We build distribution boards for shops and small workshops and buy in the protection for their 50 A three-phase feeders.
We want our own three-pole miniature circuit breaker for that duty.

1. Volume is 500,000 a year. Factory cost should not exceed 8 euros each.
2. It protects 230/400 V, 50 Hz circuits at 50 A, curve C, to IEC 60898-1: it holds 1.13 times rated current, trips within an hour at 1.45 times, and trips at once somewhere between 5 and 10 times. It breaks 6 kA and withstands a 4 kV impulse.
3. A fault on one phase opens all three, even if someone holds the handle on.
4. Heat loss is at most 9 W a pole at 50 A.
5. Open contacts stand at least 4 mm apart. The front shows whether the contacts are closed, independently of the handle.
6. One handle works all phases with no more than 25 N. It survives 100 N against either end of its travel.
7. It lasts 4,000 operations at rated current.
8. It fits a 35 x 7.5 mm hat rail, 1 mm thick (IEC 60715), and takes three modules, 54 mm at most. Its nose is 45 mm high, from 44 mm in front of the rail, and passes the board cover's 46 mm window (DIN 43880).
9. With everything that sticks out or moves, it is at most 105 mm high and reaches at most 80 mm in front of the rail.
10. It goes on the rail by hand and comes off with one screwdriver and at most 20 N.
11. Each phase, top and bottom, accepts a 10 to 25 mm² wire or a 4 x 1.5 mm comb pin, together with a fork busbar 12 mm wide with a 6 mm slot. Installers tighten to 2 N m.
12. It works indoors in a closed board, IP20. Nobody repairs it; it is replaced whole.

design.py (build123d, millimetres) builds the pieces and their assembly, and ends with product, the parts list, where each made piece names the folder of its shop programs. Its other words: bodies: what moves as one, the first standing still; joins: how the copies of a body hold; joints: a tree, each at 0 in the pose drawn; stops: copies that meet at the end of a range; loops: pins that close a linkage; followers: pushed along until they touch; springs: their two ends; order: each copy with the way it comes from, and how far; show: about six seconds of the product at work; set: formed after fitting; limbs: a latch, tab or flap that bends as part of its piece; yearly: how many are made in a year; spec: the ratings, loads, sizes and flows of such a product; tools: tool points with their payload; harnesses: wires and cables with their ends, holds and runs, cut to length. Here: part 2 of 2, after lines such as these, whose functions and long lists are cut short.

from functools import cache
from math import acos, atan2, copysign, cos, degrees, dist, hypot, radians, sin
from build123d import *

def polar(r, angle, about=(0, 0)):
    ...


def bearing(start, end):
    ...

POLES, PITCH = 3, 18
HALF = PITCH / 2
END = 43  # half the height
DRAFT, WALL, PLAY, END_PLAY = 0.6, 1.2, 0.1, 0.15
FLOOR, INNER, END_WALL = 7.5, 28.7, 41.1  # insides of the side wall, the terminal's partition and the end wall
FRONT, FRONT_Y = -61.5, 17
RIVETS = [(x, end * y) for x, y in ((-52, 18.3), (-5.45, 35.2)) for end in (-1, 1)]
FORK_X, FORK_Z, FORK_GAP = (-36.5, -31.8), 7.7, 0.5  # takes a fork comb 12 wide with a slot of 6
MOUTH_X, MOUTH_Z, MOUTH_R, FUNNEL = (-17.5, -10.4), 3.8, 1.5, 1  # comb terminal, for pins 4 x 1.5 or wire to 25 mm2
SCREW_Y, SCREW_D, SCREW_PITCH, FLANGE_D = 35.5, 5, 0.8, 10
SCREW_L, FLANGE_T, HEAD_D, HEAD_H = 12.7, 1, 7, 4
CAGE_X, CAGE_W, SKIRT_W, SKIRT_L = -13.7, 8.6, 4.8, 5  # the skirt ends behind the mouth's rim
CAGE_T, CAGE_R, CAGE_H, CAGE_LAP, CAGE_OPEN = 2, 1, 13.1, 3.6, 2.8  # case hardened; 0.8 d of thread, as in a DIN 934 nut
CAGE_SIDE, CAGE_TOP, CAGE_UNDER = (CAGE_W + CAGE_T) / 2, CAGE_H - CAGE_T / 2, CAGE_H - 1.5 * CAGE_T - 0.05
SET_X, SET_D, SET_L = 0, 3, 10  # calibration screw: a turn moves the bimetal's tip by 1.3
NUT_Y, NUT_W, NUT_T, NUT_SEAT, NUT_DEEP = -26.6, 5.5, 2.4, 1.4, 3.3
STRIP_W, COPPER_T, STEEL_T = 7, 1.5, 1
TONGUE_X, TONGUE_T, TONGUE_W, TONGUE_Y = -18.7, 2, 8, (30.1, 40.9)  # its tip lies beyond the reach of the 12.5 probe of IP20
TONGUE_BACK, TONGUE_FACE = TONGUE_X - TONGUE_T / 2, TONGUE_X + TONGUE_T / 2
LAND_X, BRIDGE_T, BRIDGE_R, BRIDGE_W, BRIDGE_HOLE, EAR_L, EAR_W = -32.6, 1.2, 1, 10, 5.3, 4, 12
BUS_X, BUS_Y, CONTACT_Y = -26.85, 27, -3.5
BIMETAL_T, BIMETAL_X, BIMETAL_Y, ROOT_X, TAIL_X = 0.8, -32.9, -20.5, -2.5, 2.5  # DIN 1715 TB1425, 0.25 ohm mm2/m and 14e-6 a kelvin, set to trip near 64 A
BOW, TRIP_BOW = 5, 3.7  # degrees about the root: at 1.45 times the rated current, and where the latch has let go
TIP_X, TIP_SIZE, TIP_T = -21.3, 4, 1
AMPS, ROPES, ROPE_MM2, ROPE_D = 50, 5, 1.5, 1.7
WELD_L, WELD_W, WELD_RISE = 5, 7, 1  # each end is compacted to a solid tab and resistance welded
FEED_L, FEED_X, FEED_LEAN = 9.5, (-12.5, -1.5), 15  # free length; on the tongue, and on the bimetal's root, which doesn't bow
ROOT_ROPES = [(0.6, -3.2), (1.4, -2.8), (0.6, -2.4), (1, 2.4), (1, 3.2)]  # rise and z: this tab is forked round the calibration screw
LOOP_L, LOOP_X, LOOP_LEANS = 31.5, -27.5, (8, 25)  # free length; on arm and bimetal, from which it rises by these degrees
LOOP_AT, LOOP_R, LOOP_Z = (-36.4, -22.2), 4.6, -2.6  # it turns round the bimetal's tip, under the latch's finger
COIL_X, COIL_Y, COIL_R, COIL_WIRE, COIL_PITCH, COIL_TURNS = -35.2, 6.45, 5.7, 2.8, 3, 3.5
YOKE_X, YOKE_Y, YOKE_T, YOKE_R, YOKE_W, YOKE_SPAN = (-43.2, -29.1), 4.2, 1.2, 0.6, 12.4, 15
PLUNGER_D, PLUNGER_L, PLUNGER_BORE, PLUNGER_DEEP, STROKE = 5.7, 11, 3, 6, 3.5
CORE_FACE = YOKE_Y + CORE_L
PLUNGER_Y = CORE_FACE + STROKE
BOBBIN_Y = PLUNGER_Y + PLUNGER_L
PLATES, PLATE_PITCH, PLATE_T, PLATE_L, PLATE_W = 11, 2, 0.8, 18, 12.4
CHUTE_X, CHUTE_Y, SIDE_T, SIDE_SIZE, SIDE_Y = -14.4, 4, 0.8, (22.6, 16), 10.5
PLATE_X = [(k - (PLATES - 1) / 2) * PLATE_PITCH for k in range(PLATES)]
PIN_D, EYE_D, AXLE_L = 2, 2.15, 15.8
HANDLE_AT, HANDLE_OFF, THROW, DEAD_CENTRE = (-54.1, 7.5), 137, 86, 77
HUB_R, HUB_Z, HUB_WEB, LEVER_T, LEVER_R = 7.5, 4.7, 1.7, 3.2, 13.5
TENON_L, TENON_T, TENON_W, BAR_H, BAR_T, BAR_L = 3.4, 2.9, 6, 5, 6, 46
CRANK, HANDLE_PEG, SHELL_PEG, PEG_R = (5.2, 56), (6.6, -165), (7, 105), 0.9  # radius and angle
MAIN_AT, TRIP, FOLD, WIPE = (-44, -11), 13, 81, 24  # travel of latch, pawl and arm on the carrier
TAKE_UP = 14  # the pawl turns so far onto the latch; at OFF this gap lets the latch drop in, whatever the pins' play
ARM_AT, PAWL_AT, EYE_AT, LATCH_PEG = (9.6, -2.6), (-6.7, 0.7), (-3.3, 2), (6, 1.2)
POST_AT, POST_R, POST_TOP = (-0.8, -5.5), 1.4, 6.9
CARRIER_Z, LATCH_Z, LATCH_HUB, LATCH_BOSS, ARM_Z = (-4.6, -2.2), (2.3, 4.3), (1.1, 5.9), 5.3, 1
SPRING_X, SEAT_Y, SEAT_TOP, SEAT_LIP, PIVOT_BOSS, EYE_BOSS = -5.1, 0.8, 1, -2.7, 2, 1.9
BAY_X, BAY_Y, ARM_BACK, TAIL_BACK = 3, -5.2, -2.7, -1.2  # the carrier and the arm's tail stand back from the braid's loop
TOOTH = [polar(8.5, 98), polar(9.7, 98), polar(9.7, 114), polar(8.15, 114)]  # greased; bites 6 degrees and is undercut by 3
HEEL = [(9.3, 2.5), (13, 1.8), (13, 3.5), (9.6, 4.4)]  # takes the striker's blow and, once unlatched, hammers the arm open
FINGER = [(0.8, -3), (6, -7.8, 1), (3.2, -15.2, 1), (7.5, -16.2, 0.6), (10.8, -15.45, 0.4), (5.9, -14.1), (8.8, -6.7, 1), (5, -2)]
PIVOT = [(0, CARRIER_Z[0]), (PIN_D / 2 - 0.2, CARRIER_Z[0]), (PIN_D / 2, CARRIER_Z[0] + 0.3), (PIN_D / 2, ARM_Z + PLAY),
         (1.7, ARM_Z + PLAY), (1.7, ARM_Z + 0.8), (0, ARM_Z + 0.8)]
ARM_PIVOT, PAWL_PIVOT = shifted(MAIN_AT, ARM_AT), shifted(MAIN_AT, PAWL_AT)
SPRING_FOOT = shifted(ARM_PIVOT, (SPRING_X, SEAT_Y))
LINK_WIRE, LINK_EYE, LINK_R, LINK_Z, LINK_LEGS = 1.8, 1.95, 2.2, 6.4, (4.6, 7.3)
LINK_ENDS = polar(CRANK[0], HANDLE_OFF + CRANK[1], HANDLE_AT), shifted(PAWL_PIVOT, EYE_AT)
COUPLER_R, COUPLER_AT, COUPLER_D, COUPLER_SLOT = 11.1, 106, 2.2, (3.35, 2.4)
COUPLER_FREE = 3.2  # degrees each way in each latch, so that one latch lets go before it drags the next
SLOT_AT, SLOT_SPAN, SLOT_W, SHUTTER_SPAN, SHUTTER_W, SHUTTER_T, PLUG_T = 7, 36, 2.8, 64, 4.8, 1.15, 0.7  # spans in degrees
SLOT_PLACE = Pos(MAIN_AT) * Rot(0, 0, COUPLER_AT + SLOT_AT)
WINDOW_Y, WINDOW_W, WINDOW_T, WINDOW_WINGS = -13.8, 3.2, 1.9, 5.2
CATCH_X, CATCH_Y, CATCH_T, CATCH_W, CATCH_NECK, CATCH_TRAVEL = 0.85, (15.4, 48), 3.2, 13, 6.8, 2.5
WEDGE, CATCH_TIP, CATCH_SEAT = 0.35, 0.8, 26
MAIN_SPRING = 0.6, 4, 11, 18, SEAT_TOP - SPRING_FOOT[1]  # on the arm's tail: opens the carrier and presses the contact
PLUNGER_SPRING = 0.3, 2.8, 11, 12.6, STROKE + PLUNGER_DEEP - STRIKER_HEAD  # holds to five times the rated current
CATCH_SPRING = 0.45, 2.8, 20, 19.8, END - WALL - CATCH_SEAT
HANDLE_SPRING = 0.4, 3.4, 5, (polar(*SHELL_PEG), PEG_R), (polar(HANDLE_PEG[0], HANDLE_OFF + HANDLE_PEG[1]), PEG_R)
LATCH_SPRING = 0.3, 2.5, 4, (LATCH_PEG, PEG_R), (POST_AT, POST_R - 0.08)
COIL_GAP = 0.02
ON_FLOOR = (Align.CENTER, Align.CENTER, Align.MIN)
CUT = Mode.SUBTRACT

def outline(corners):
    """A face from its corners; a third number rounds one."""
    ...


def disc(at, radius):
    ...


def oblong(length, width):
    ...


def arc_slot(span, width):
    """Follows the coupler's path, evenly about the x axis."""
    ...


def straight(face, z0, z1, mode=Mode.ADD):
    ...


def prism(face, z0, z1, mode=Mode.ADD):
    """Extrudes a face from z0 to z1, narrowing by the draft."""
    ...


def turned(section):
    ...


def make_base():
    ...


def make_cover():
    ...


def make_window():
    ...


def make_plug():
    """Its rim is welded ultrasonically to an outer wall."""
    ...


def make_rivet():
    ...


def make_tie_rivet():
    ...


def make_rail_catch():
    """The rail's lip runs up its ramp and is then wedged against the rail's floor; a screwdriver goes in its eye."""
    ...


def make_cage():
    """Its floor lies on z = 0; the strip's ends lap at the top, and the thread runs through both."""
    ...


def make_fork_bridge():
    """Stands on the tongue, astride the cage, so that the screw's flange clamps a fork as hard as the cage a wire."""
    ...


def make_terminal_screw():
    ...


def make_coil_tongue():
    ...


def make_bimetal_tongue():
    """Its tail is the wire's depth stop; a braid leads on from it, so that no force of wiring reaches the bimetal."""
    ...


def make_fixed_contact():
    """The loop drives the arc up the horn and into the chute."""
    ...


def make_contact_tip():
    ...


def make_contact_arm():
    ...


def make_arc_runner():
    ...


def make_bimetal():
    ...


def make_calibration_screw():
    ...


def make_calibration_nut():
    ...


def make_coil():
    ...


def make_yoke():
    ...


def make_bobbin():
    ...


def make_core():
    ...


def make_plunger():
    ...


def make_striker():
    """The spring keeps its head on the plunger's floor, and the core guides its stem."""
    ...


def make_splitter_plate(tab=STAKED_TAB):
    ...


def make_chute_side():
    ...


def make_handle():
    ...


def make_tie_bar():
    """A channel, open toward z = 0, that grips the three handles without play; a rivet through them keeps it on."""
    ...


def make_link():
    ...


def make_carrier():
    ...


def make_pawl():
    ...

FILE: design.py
def make_latch():
    under, top = LATCH_Z
    lug, eye = POST_AT[0] - POST_R + 0.05, Rot(0, 0, COUPLER_AT) * Pos(COUPLER_R, 0)
    with BuildPart() as latch:
        straight(outline([*HEEL, (0.8, 3, 1), *TOOTH[1:], (-3, 2), (-4, -6.3), (lug, -6.3), (lug, -3), *FINGER]), under, top)
        prism(outline(TOOTH), under, -ARM_Z - 0.3)
        prism(outline(HEEL), under, -ARM_Z)
        for face, z in ((disc((0, 0), 2.1), LATCH_HUB[1]), (eye * oblong(*[size + 1.8 for size in COUPLER_SLOT]), LATCH_BOSS)):
            straight(face, LATCH_HUB[0], z)
        straight(disc(LATCH_PEG, PEG_R), top, top + 1.6)
        straight(eye * oblong(*COUPLER_SLOT), LATCH_HUB[0], LATCH_BOSS, CUT)  # a coupler enters from each side
        Hole(EYE_D / 2)
    return latch.part


def make_coupler():
    """Its shutter runs between two poles and keeps the arc's gas out of their slots; its pins reach into both latches."""
    middle = (LATCH_HUB[0] + LATCH_BOSS) / 2
    with BuildPart() as coupler:
        straight(arc_slot(SHUTTER_SPAN, SHUTTER_W), -SHUTTER_T / 2, SHUTTER_T / 2)
        for side in (-1, 1):
            prism(disc((COUPLER_R, 0), COUPLER_D / 2), side * SHUTTER_T / 2, middle + side * (HALF - 0.2))
    return coupler.part


def make_pivot_pin():
    return turned(PIVOT)


def make_axle():
    with BuildPart() as axle:
        Cylinder(PIN_D / 2, AXLE_L, align=ON_FLOOR)
        chamfer(axle.edges().filter_by(GeomType.CIRCLE), 0.2)
    return axle.part


# Springs

def coil_spring(wire, outer, coils, free, fitted):
    with BuildPart() as spring:
        Cylinder(outer / 2, fitted, align=ON_FLOOR)
        Hole(outer / 2 - wire)
    return spring.part


def torsion_legs(wire, radius, turns, *pegs):
    """Root and tip of both legs, and the degrees wound between them."""
    leans = [degrees(acos((radius + wire / 2 + r) / hypot(*at))) for at, r in pegs]
    angles = [bearing((0, 0), at) + way * lean for (at, _), way, lean in zip(pegs, (1, -1), leans)]
    wound, legs = 360 * turns + (angles[1] - angles[0]) % 360, []
    for (at, _), way, lean, angle, rise in zip(pegs, (-1, 1), leans, angles, (0, (wire + COIL_GAP) * wound / 360)):
        root = Vector(*polar(radius, angle), wire / 2 + rise)
        legs.append((root, root + Vector(polar(hypot(*at) * sin(radians(lean)) + 1.3, angle + way * 90))))
    return legs, wound


def torsion_spring(wire, radius, *more):
    legs, _ = torsion_legs(wire, radius, *more)
    with BuildPart() as spring:
        Cylinder(radius + wire / 2, legs[1][0].Z + wire / 2, align=ON_FLOOR)
        Hole(radius - wire / 2)
        for root, tip in legs:
            with Locations(Plane(root, z_dir=tip - root)):
                Cylinder(wire / 2 - 0.01, (tip - root).length, align=ON_FLOOR)
    return spring.part


def make_main_spring():
    return coil_spring(*MAIN_SPRING)


def make_plunger_spring():
    return coil_spring(*PLUNGER_SPRING)


def make_catch_spring():
    return coil_spring(*CATCH_SPRING)


def make_handle_spring():
    return torsion_spring(*HANDLE_SPRING)


def make_latch_spring():
    return torsion_spring(*LATCH_SPRING)


LEVELS = [HALF + k * PITCH for k in range(POLES)]
CATCH_FOOT = CATCH_X + CATCH_T / 2, CATCH_SEAT, LEVELS[1] - (CATCH_W + CATCH_NECK) / 4 - PLAY


def along_y(x, y, way=1):
    return Plane((x, y, 0), x_dir=(1, 0, 0), z_dir=(0, way, 0)).location


def terminals(x):
    return [Plane((x, end * SCREW_Y, 0), x_dir=(0, end, 0), z_dir=(-1, 0, 0)).location for end in (-1, 1)]


def each_pole(piece, *places):
    return [Pos(0, 0, z) * place * piece for z in LEVELS for place in places or [Pos()]]


if __name__ == "__main__":
    coupler, plug, rivet = make_coupler(), make_plug(), make_rivet()
    plates = [Plane((CHUTE_X + x - PLATE_T / 2, CHUTE_Y, 0), x_dir=(0, 1, 0), z_dir=(1, 0, 0)).location for x in PLATE_X]
    sides = [Pos(CHUTE_X, CHUTE_Y + SIDE_Y, z) for z in (-PLATE_W / 2 - SIDE_T, PLATE_W / 2)]
    bar = Plane((*polar(LEVER_R, HANDLE_OFF, HANDLE_AT), LEVELS[1]), x_dir=(0, 0, 1), z_dir=(*polar(1, HANDLE_OFF), 0)).location
    assembly = Compound(children=[
        *each_pole(make_base()),  # Base
        *each_pole(make_cover()),  # Cover
        *[Pos(*at, LEVELS[1]) * rivet for at in RIVETS],  # Rivet
        *[Pos(0, 0, z) * SLOT_PLACE * Rot(flip, 0, 0) * plug for z, flip in ((0, 0), (POLES * PITCH, 180))],  # Plug
        *each_pole(make_window(), Pos(FRONT, WINDOW_Y)),  # Window
        Pos(CATCH_X, 0, LEVELS[1]) * Rot(0, -90, 0) * make_rail_catch(),  # Rail catch-1
        Pos(0, 0, CATCH_FOOT[2]) * along_y(*CATCH_FOOT[:2]) * make_catch_spring(),  # Catch spring-1
        *each_pole(make_cage(), *terminals(CAGE_X)),  # Cage
        *each_pole(make_fork_bridge(), Pos(LAND_X, -SCREW_Y), Pos(LAND_X, SCREW_Y)),  # Fork bridge
        *each_pole(make_terminal_screw(), *terminals(FORK_X[0])),  # Terminal screw
        *each_pole(make_coil_tongue()),  # Coil tongue
        *each_pole(make_bimetal_tongue()),  # Bimetal tongue
        *each_pole(make_fixed_contact()),  # Fixed contact
        *each_pole(make_contact_tip(), along_y(TIP_X, CONTACT_Y - COPPER_T / 2, -1)),  # Contact tip
        *each_pole(make_contact_arm(), Pos(*ARM_PIVOT, -ARM_Z)),  # Contact arm
        *each_pole(make_arc_runner()),  # Arc runner
        *each_pole(make_bimetal(), along_y(BIMETAL_X, BIMETAL_Y, -1)),  # Bimetal
        *each_pole(make_calibration_screw(), along_y(SET_X, BIMETAL_Y - BIMETAL_T - SET_L, -1)),  # Calibration screw
        *each_pole(make_calibration_nut(), along_y(SET_X, NUT_Y) * Rot(0, 0, 90)),  # Calibration nut
        *each_pole(make_coil(), along_y(COIL_X, COIL_Y) * Rot(0, 0, 90)),  # Coil
        *each_pole(make_yoke()),  # Yoke
        *each_pole(make_bobbin(), along_y(COIL_X, BOBBIN_Y)),  # Bobbin
        *each_pole(make_core(), along_y(COIL_X, YOKE_Y)),  # Core
        *each_pole(make_plunger(), along_y(COIL_X, PLUNGER_Y)),  # Plunger
        *each_pole(make_striker(), along_y(COIL_X, PLUNGER_Y + PLUNGER_DEEP)),  # Striker
        *each_pole(make_plunger_spring(), along_y(COIL_X, CORE_FACE)),  # Plunger spring
        *each_pole(make_splitter_plate(), *plates),  # Splitter plate
        *each_pole(make_chute_side(), *sides),  # Chute side
        *each_pole(make_axle(), Pos(*HANDLE_AT, -AXLE_L / 2), Pos(*MAIN_AT, -AXLE_L / 2)),  # Axle
        *each_pole(make_handle(), Pos(HANDLE_AT) * Rot(0, 0, HANDLE_OFF)),  # Handle
        bar * make_tie_bar(),  # Tie bar-1
        Pos(*polar(LEVER_R + TENON_L / 2, HANDLE_OFF, HANDLE_AT), LEVELS[1]) * make_tie_rivet(),  # Tie rivet-1
        *each_pole(make_handle_spring(), Pos(*HANDLE_AT, -FLOOR)),  # Handle spring
        *each_pole(make_link(), Pos(*LINK_ENDS[0], LINK_Z) * Rot(0, 0, bearing(*LINK_ENDS))),  # Link
        *each_pole(make_carrier(), Pos(MAIN_AT)),  # Carrier
        *each_pole(make_pivot_pin(), Pos(ARM_PIVOT), Pos(PAWL_PIVOT)),  # Pivot pin
        *each_pole(make_main_spring(), along_y(*SPRING_FOOT)),  # Main spring
        *each_pole(make_pawl(), Pos(*PAWL_PIVOT, -ARM_Z)),  # Pawl
        *each_pole(make_latch(), Pos(MAIN_AT)),  # Latch
        *each_pole(make_latch_spring(), Pos(*MAIN_AT, LATCH_Z[1])),  # Latch spring
        *[Pos(*MAIN_AT, z + HALF) * Rot(0, 0, COUPLER_AT) * coupler for z in LEVELS[:-1]],  # Coupler
    ])


def made(name, material, finish, **more):
    return {name: {"folder": name.lower().replace(" ", "_"), "material": material, "finish": finish, **more}}


def thread(male, d, pitch, z0, z1):
    return [{"male": male, "d": d, "pitch": pitch, "from": [0, 0, z0], "to": [0, 0, z1]}]


def copies(name, count=POLES):
    return [f"{name}-{n + 1}" for n in range(count)]


def put(names, way=(0, 0, 1), travel=25):
    return {"put": names.split(", "), "from": way, "travel": travel}


def hinge(name, on, at, z=LEVELS[0], **more):
    return {"name": name, "type": "hinge", "on": on, "moves": name, "at": [*at, z], "axis": [0, 0, 1], **more}


def slide(name, at, axis, span):
    return {"name": name, "type": "slide", "on": "frame", "moves": name, "at": at, "axis": axis, "range": span}


def stop(joint, at, *between):
    return {"joint": joint, "at": at, "between": between}


def spring(copy, body, at, other, end):
    return {"copy": copy, "from": [body, list(at)], "to": [other, list(end)]}


def weld(on, x, face, z, heading):
    """A braid's tab on the face at that y, which the braid leaves on that heading."""
    out = polar(1, heading)
    return {"on": on, "by": "weld", "at": [x, face + copysign(WELD_RISE, out[1]), z], "out": [*out, 0], "row": [0, 0, 1], "pitch": WELD_W / ROPES}


def braid(name, net, after, length, way, **ends):
    """Its ropes share the pole's current."""
    start, end = ends
    ropes = [{"kind": f"bare copper rope {ROPE_MM2} mm2, 0.05 wires, copper-orange", "d": ROPE_D, "from": start, "to": end,
              "cores": [[net, str(pin), str(pin), "orange", AMPS / ROPES]]} for pin in range(1, ROPES + 1)]
    return {"name": name, "after": after, "ends": ends, "runs": [{"via": [start, length, *way, end], "cover": "bonded"}], "cables": ropes}


X, Y, NX, NY, NZ = (1, 0, 0), (0, 1, 0), (-1, 0, 0), (0, -1, 0), (0, 0, -1)
GREY, IVORY, BLUE = "#cbc8bb plastic", "#e8e2cf plastic", "#24509a plastic"
CAGE_SHUT = TONGUE_FACE - CAGE_X
TIGHT = (LAND_X - FORK_X[0] - CAGE_SHUT) * 360 / SCREW_PITCH

bodies = {"frame": [], "handle": copies("Handle") + ["Tie bar-1", "Tie rivet-1"], "link": copies("Link"), "pawl": copies("Pawl"),
          "catch": ["Rail catch-1"],
          "carrier": copies("Carrier") + copies("Pivot pin", 2 * POLES), "latch": copies("Latch"), "coupler": copies("Coupler", POLES - 1)}
joints = [hinge("handle", "frame", HANDLE_AT, range=[0, THROW]),
          hinge("link", "handle", LINK_ENDS[0]),
          hinge("carrier", "frame", MAIN_AT),
          hinge("latch", "carrier", MAIN_AT, range=[-TRIP, 0]),
          hinge("coupler", "latch", MAIN_AT, range=[-COUPLER_FREE, COUPLER_FREE]),
          hinge("pawl", "carrier", PAWL_PIVOT, range=[0, FOLD], after={"handle": DEAD_CENTRE, "bimetal 1": TRIP_BOW}, holds_by=["Latch-1", "Pawl-1"]),
          slide("catch", [CATCH_X, CATCH_SEAT, LEVELS[1]], Y, [0, CATCH_TRAVEL])]
stops = [*[stop("handle", at, *pair) for at in (0, THROW) for pair in zip(copies("Handle"), copies("Base"))],
         stop("latch", 0, "Latch-1", "Carrier-1"), stop("pawl", 0, "Pawl-1", "Carrier-1"), stop("pawl", FOLD, "Pawl-1", "Carrier-1"),
         stop("catch", 0, "Rail catch-1", "Base-2"), stop("catch", CATCH_TRAVEL, "Rail catch-1", "Cover-2")]
followers = [{"joint": "latch", "between": ["Latch-1", "Striker-1", "bimetal 1", "Pawl-1"], "toward": 1},
             {"joint": "coupler", "between": ["Coupler-1", "Latch-1"], "pushed": True}]
joins = [["Plug-1", "Base-1", "weld"], ["Plug-2", f"Cover-{POLES}", "weld"], ["Tie rivet-1", "Tie bar-1", "stake"]]
joins += [[name, shell, "stake"] for name in copies("Rivet", len(RIVETS)) for shell in ("Base-1", f"Cover-{POLES}")]
springs = [spring("Catch spring-1", "frame", (CATCH_FOOT[0], END - WALL, CATCH_FOOT[2]), "catch", CATCH_FOOT)]
limbs, harnesses, order = [], [], []

for n, z in enumerate(LEVELS, 1):
    first, second = 2 * n - 1, 2 * n
    arm, plunger = f"arm {n}", f"plunger {n}"
    splitters = copies("Splitter plate", PLATES * n)[-PLATES:]
    bodies |= {arm: [f"Contact arm-{n}"], plunger: [f"Plunger-{n}", f"Striker-{n}"]}
    joints += [hinge(arm, "carrier", ARM_PIVOT, z, range=[-WIPE, 0]), slide(plunger, [COIL_X, PLUNGER_Y, z], NY, [0, STROKE])]
    followers += [{"joint": arm, "between": [f"Contact arm-{n}", f"Contact tip-{n}"], "toward": 1}]
    stops += [stop(plunger, 0, f"Plunger-{n}", f"Bobbin-{n}"), stop(plunger, STROKE, f"Plunger-{n}", f"Core-{n}")]
    limbs += [{"name": f"bimetal {n}", "of": f"Bimetal-{n}", "box": [[-1, -STRIP_W, -1], [ROOT_X - BIMETAL_X - 0.2, STRIP_W, 2]],
               "at": [ROOT_X - 0.2, BIMETAL_Y - BIMETAL_T / 2, z], "axis": [0, 0, 1], "range": [0, BOW]}]  # heat, not force, bows its whole length
    for k, end in ((first, -1), (second, 1)):
        cage, screw, at = f"cage {k}", f"screw {k}", (FORK_X[0], end * SCREW_Y)
        bodies |= {cage: [f"Cage-{k}"], screw: [f"Terminal screw-{k}"]}
        joints += [slide(cage, [*at, z], X, [CAGE_SHUT, CAGE_OPEN]),
                   hinge(screw, cage, at, z, type="screw", axis=X, pitch=SCREW_PITCH, range=[0, TIGHT])]
        followers += [{"joint": cage, "between": [f"Terminal screw-{k}", f"Fork bridge-{k}"], "pushed": True}]  # once the flange lands, the cage rises
        joins += [[f"Pivot pin-{k}", f"Carrier-{n}", "press"]]  # knurled
        joins += [[plate, f"Chute side-{k}", "stake"] for plate in splitters]
    joins += [[f"{a}-{n}", f"{b}-{n}", "solder"] for a, b in [  # silver brazed between electrodes
        ("Contact tip", "Fixed contact"), ("Coil", "Fixed contact"), ("Coil", "Coil tongue")]]
    joins += [[f"Bimetal-{n}", f"Arc runner-{n}", "weld"],  # resistance spot weld
              ["Tie bar-1", f"Handle-{n}", "press"],
              [f"Calibration screw-{n}", f"Calibration nut-{n}", "glue"]]  # set under current in the closed pole, then lacquered
    handle_tips = [tip + Vector(*HANDLE_AT, z - FLOOR) for _, tip in torsion_legs(*HANDLE_SPRING)[0]]
    latch_tips = [tip + Vector(*MAIN_AT, z + LATCH_Z[1]) for _, tip in torsion_legs(*LATCH_SPRING)[0]]
    springs += [spring(f"Main spring-{n}", "frame", (SPRING_FOOT[0], SEAT_TOP, z), arm, (*SPRING_FOOT, z)),
                spring(f"Plunger spring-{n}", "frame", (COIL_X, CORE_FACE, z), plunger, (COIL_X, CORE_FACE + PLUNGER_SPRING[4], z)),
                spring(f"Handle spring-{n}", "frame", handle_tips[0], "handle", handle_tips[1]),
                spring(f"Latch spring-{n}", "latch", latch_tips[0], "carrier", latch_tips[1])]
    outer = BIMETAL_Y - BIMETAL_T
    forked = {"pins": {str(pin): [FEED_X[1], outer - rise, z + across] for pin, (rise, across) in enumerate(ROOT_ROPES, 1)}}
    loop = [[*polar(LOOP_R, angle, LOOP_AT), z + LOOP_Z] for angle in range(90, 301, 30)]
    harnesses += [braid(f"Feed braid {n}", f"L{n}", f"Bimetal tongue-{n}", FEED_L, [],
                        tongue=weld(f"Bimetal tongue-{n}", FEED_X[0], TONGUE_T / 2 - BUS_Y, z, FEED_LEAN),
                        root=weld(f"Bimetal-{n}", FEED_X[1], outer, z, 180 + FEED_LEAN) | forked),
                  braid(f"Arm braid {n}", f"L{n} arm", f"Contact arm-{n}", LOOP_L, loop,
                        arm=weld(f"Contact arm-{n}", LOOP_X, ARM_PIVOT[1] + ARM_BACK, z + LOOP_Z, 180 + LOOP_LEANS[0]),
                        tip=weld(f"bimetal {n}", LOOP_X, outer, z + LOOP_Z, 180 + LOOP_LEANS[1]))]
    order += [
        {"group": f"solenoid {n}", "steps": [put(f"{name}-{n}", NY) for name in ("Bobbin", "Plunger", "Striker", "Plunger spring", "Core")]},
        {"group": f"magnetic release {n}", "steps": [
            put(f"Fixed contact-{n}"), put(f"Contact tip-{n}", NY), put(f"Coil-{n}", NX), put(f"Coil tongue-{n}", X), put(f"Yoke-{n}", NX),
            put(f"@solenoid {n}", Y), put(f"Cage-{second}", Y), put(f"Fork bridge-{second}", NX), put(f"Terminal screw-{second}", NX)]},
        {"group": f"chute {n}", "steps": [put(f"Chute side-{first}"), put(", ".join(splitters)), put(f"Chute side-{second}")]},
        {"group": f"adjuster {n}", "steps": [put(f"Calibration nut-{n}"), put(f"Calibration screw-{n}", NY)]},
        # The braids are welded in a nest before any plastic is near; the welded set stays there until the base is over it
        {"group": f"pole {n}", "steps": [
            put(f"Arc runner-{n}"), put(f"Bimetal-{n}", NY), put(f"Bimetal tongue-{n}", NZ), put(f"Contact arm-{n}", NZ),
            put(f"Cage-{first}", NY), put(f"Fork bridge-{first}", NX), put(f"Terminal screw-{first}", NX), put(f"@adjuster {n}", NY),
            put(f"Carrier-{n}", NZ), put(f"Pawl-{n}"), put(f"Pivot pin-{first}, Pivot pin-{second}"), put(f"Main spring-{n}", Y),
            put(f"Base-{n}", NZ), *[put(names) for names in (
                f"Axle-{first}, Axle-{second}", f"@magnetic release {n}", f"@chute {n}", f"Handle spring-{n}", f"Handle-{n}",
                f"Latch-{n}", f"Latch spring-{n}", f"Link-{n}", f"Window-{n}", *["Catch spring-1", "Rail catch-1"] * (n == 2), f"Cover-{n}")]]},
        put(f"@pole {n}")] + [put(f"Coupler-{n}")] * (n < POLES)
order += [put(", ".join(copies("Rivet", len(RIVETS))), travel=60), put("Tie bar-1", (*polar(1, HANDLE_OFF), 0)),
          put("Tie rivet-1", travel=50), put("Plug-1", NZ), put("Plug-2")]

product = {
    "name": "Three-pole miniature circuit breaker C50",
    "yearly": 500000,

    "pieces": {
        **made("Base", "PA6-GF30 V0", GREY), **made("Cover", "PA6-GF30 V0", GREY), **made("Plug", "PA6-GF30 V0", GREY),
        **made("Window", "PC V0", "clear"), **made("Rail catch", "acetal (POM)", GREY),
        **made("Cage", "steel DC01", "nickel", threads=thread(False, SCREW_D, SCREW_PITCH, CAGE_H, CAGE_UNDER - CAGE_T / 2)),
        **made("Terminal screw", "bolt steel 23MnB4", "nickel", threads=thread(True, SCREW_D, SCREW_PITCH, -1.2, -SCREW_L)),
        **made("Coil tongue", "copper ETP", "silver"), **made("Bimetal tongue", "copper ETP", "silver"),
        **made("Fork bridge", "brass C260", "tin"),
        **made("Fixed contact", "copper ETP", "copper"), **made("Contact tip", "silver contact AgSnO2", "silver"),
        **made("Contact arm", "copper ETP", "silver"), **made("Arc runner", "steel DC01", "copper"),
        **made("Bimetal", "bimetal strip steel", "steel"),  # copper-cored, heat stabilised, high expansion toward +y
        **made("Coil", "copper ETP", "copper"),  # enamelled wire with stripped leads
        **made("Yoke", "steel DC01", "zinc steel"), **made("Bobbin", "PBT-GF30 V0", IVORY),
        **made("Core", "cold-heading steel C10C", "zinc steel"), **made("Plunger", "cold-heading steel C10C", "zinc steel"),
        **made("Striker", "PA6-GF30 V0", IVORY), **made("Splitter plate", "steel DC01", "nickel", set=True),
        **made("Chute side", "vulcanised fibre", "#a8322d plastic"),  # bare red fibre
        **made("Handle", "PA6-GF30 V0", BLUE), **made("Tie bar", "PA6-GF30 V0", BLUE),
        **made("Link", "stainless steel 304", "stainless steel"),  # hard-drawn wire
        **made("Carrier", "PA6-GF30 V0", "#c0281e plastic"),
        **made("Pawl", "PA6-GF30 V0", IVORY), **made("Latch", "PBT-GF30 V0", IVORY), **made("Coupler", "PA6-GF30 V0", IVORY),
        **made("Pivot pin", "cold-heading steel C10C", "zinc steel"),
        **made("Main spring", "spring steel", "steel"), **made("Plunger spring", "spring steel", "steel"),
        **made("Catch spring", "spring steel", "steel"), **made("Handle spring", "spring steel", "steel"),
        **made("Latch spring", "spring steel", "steel"),
        "Axle": {"bought": "needle roller 2 x 15.8, DIN 5402", "material": "bearing steel 100Cr6", "finish": "steel", "grams": 0.39},
        "Calibration screw": {"bought": "ISO4026 M3x10", "finish": "blackened steel"},
        "Calibration nut": {"bought": "ISO4032 M3", "material": "brass", "finish": "brass"},
        "Rivet": {"bought": "tubular rivet 2.5 x 0.3 x 54, DIN 7340, brass", "material": "brass", "finish": "brass", "grams": 1, "set": True},
        "Tie rivet": {"bought": "tubular rivet 1.5 x 0.2 x 47, DIN 7340, brass", "material": "brass", "finish": "brass", "grams": 0.3, "set": True},
    },
    "bodies": bodies, "joins": joins, "joints": joints, "stops": stops, "followers": followers,
    "loops": [{"between": ["link", "pawl"], "at": [*LINK_ENDS[1], LEVELS[0]], "axis": [0, 0, 1]}],
    "limbs": limbs, "springs": springs, "harnesses": harnesses, "order": order,
    "spec": {"volts": 400, "amps": AMPS, "hz": 50, "ka": 6, "bil_kv": 4, "watts_lost": 18, "ip": 20, "grams": 350,
             "loads": [{"joint": "screw 1", "newton_metres": 2}, {"joint": "handle", "newtons": 100}],
             "mates": [["Base-2", "DIN foot", [0, 0, LEVELS[1]], NX],
                       ["Cover-2", "comb terminal", [(MOUTH_X[0] + CAGE_X) / 2, -END, LEVELS[1]], NY]],
             "swap": {"pull": NX, "grip": "Base-2", "release": "catch", "live": False, "tools": True}},  # it swings off its hook
    "show": [
        {"move": {f"screw {k + 1}": TIGHT - 90 for k in range(2 * POLES)}, "seconds": 1.5},
        {"move": {"handle": THROW, "pawl": TAKE_UP}, "seconds": 1},
        {"move": {"bimetal 1": TRIP_BOW}, "seconds": 0.7},
        {"move": {"handle": THROW, "pawl": FOLD - 2}, "seconds": 0.2},
        {"move": {"handle": 0, "pawl": 0, "bimetal 1": 0}, "seconds": 0.6},
        {"move": {"handle": THROW, "pawl": TAKE_UP}, "seconds": 1},
        {"move": {"plunger 1": 1.3}, "seconds": 0.3},
        {"move": {"handle": THROW, "pawl": FOLD - 2, "plunger 1": STROKE}, "seconds": 0.2},
        {"move": {"handle": 0, "pawl": 0, "plunger 1": 0}, "seconds": 0.6}],
}
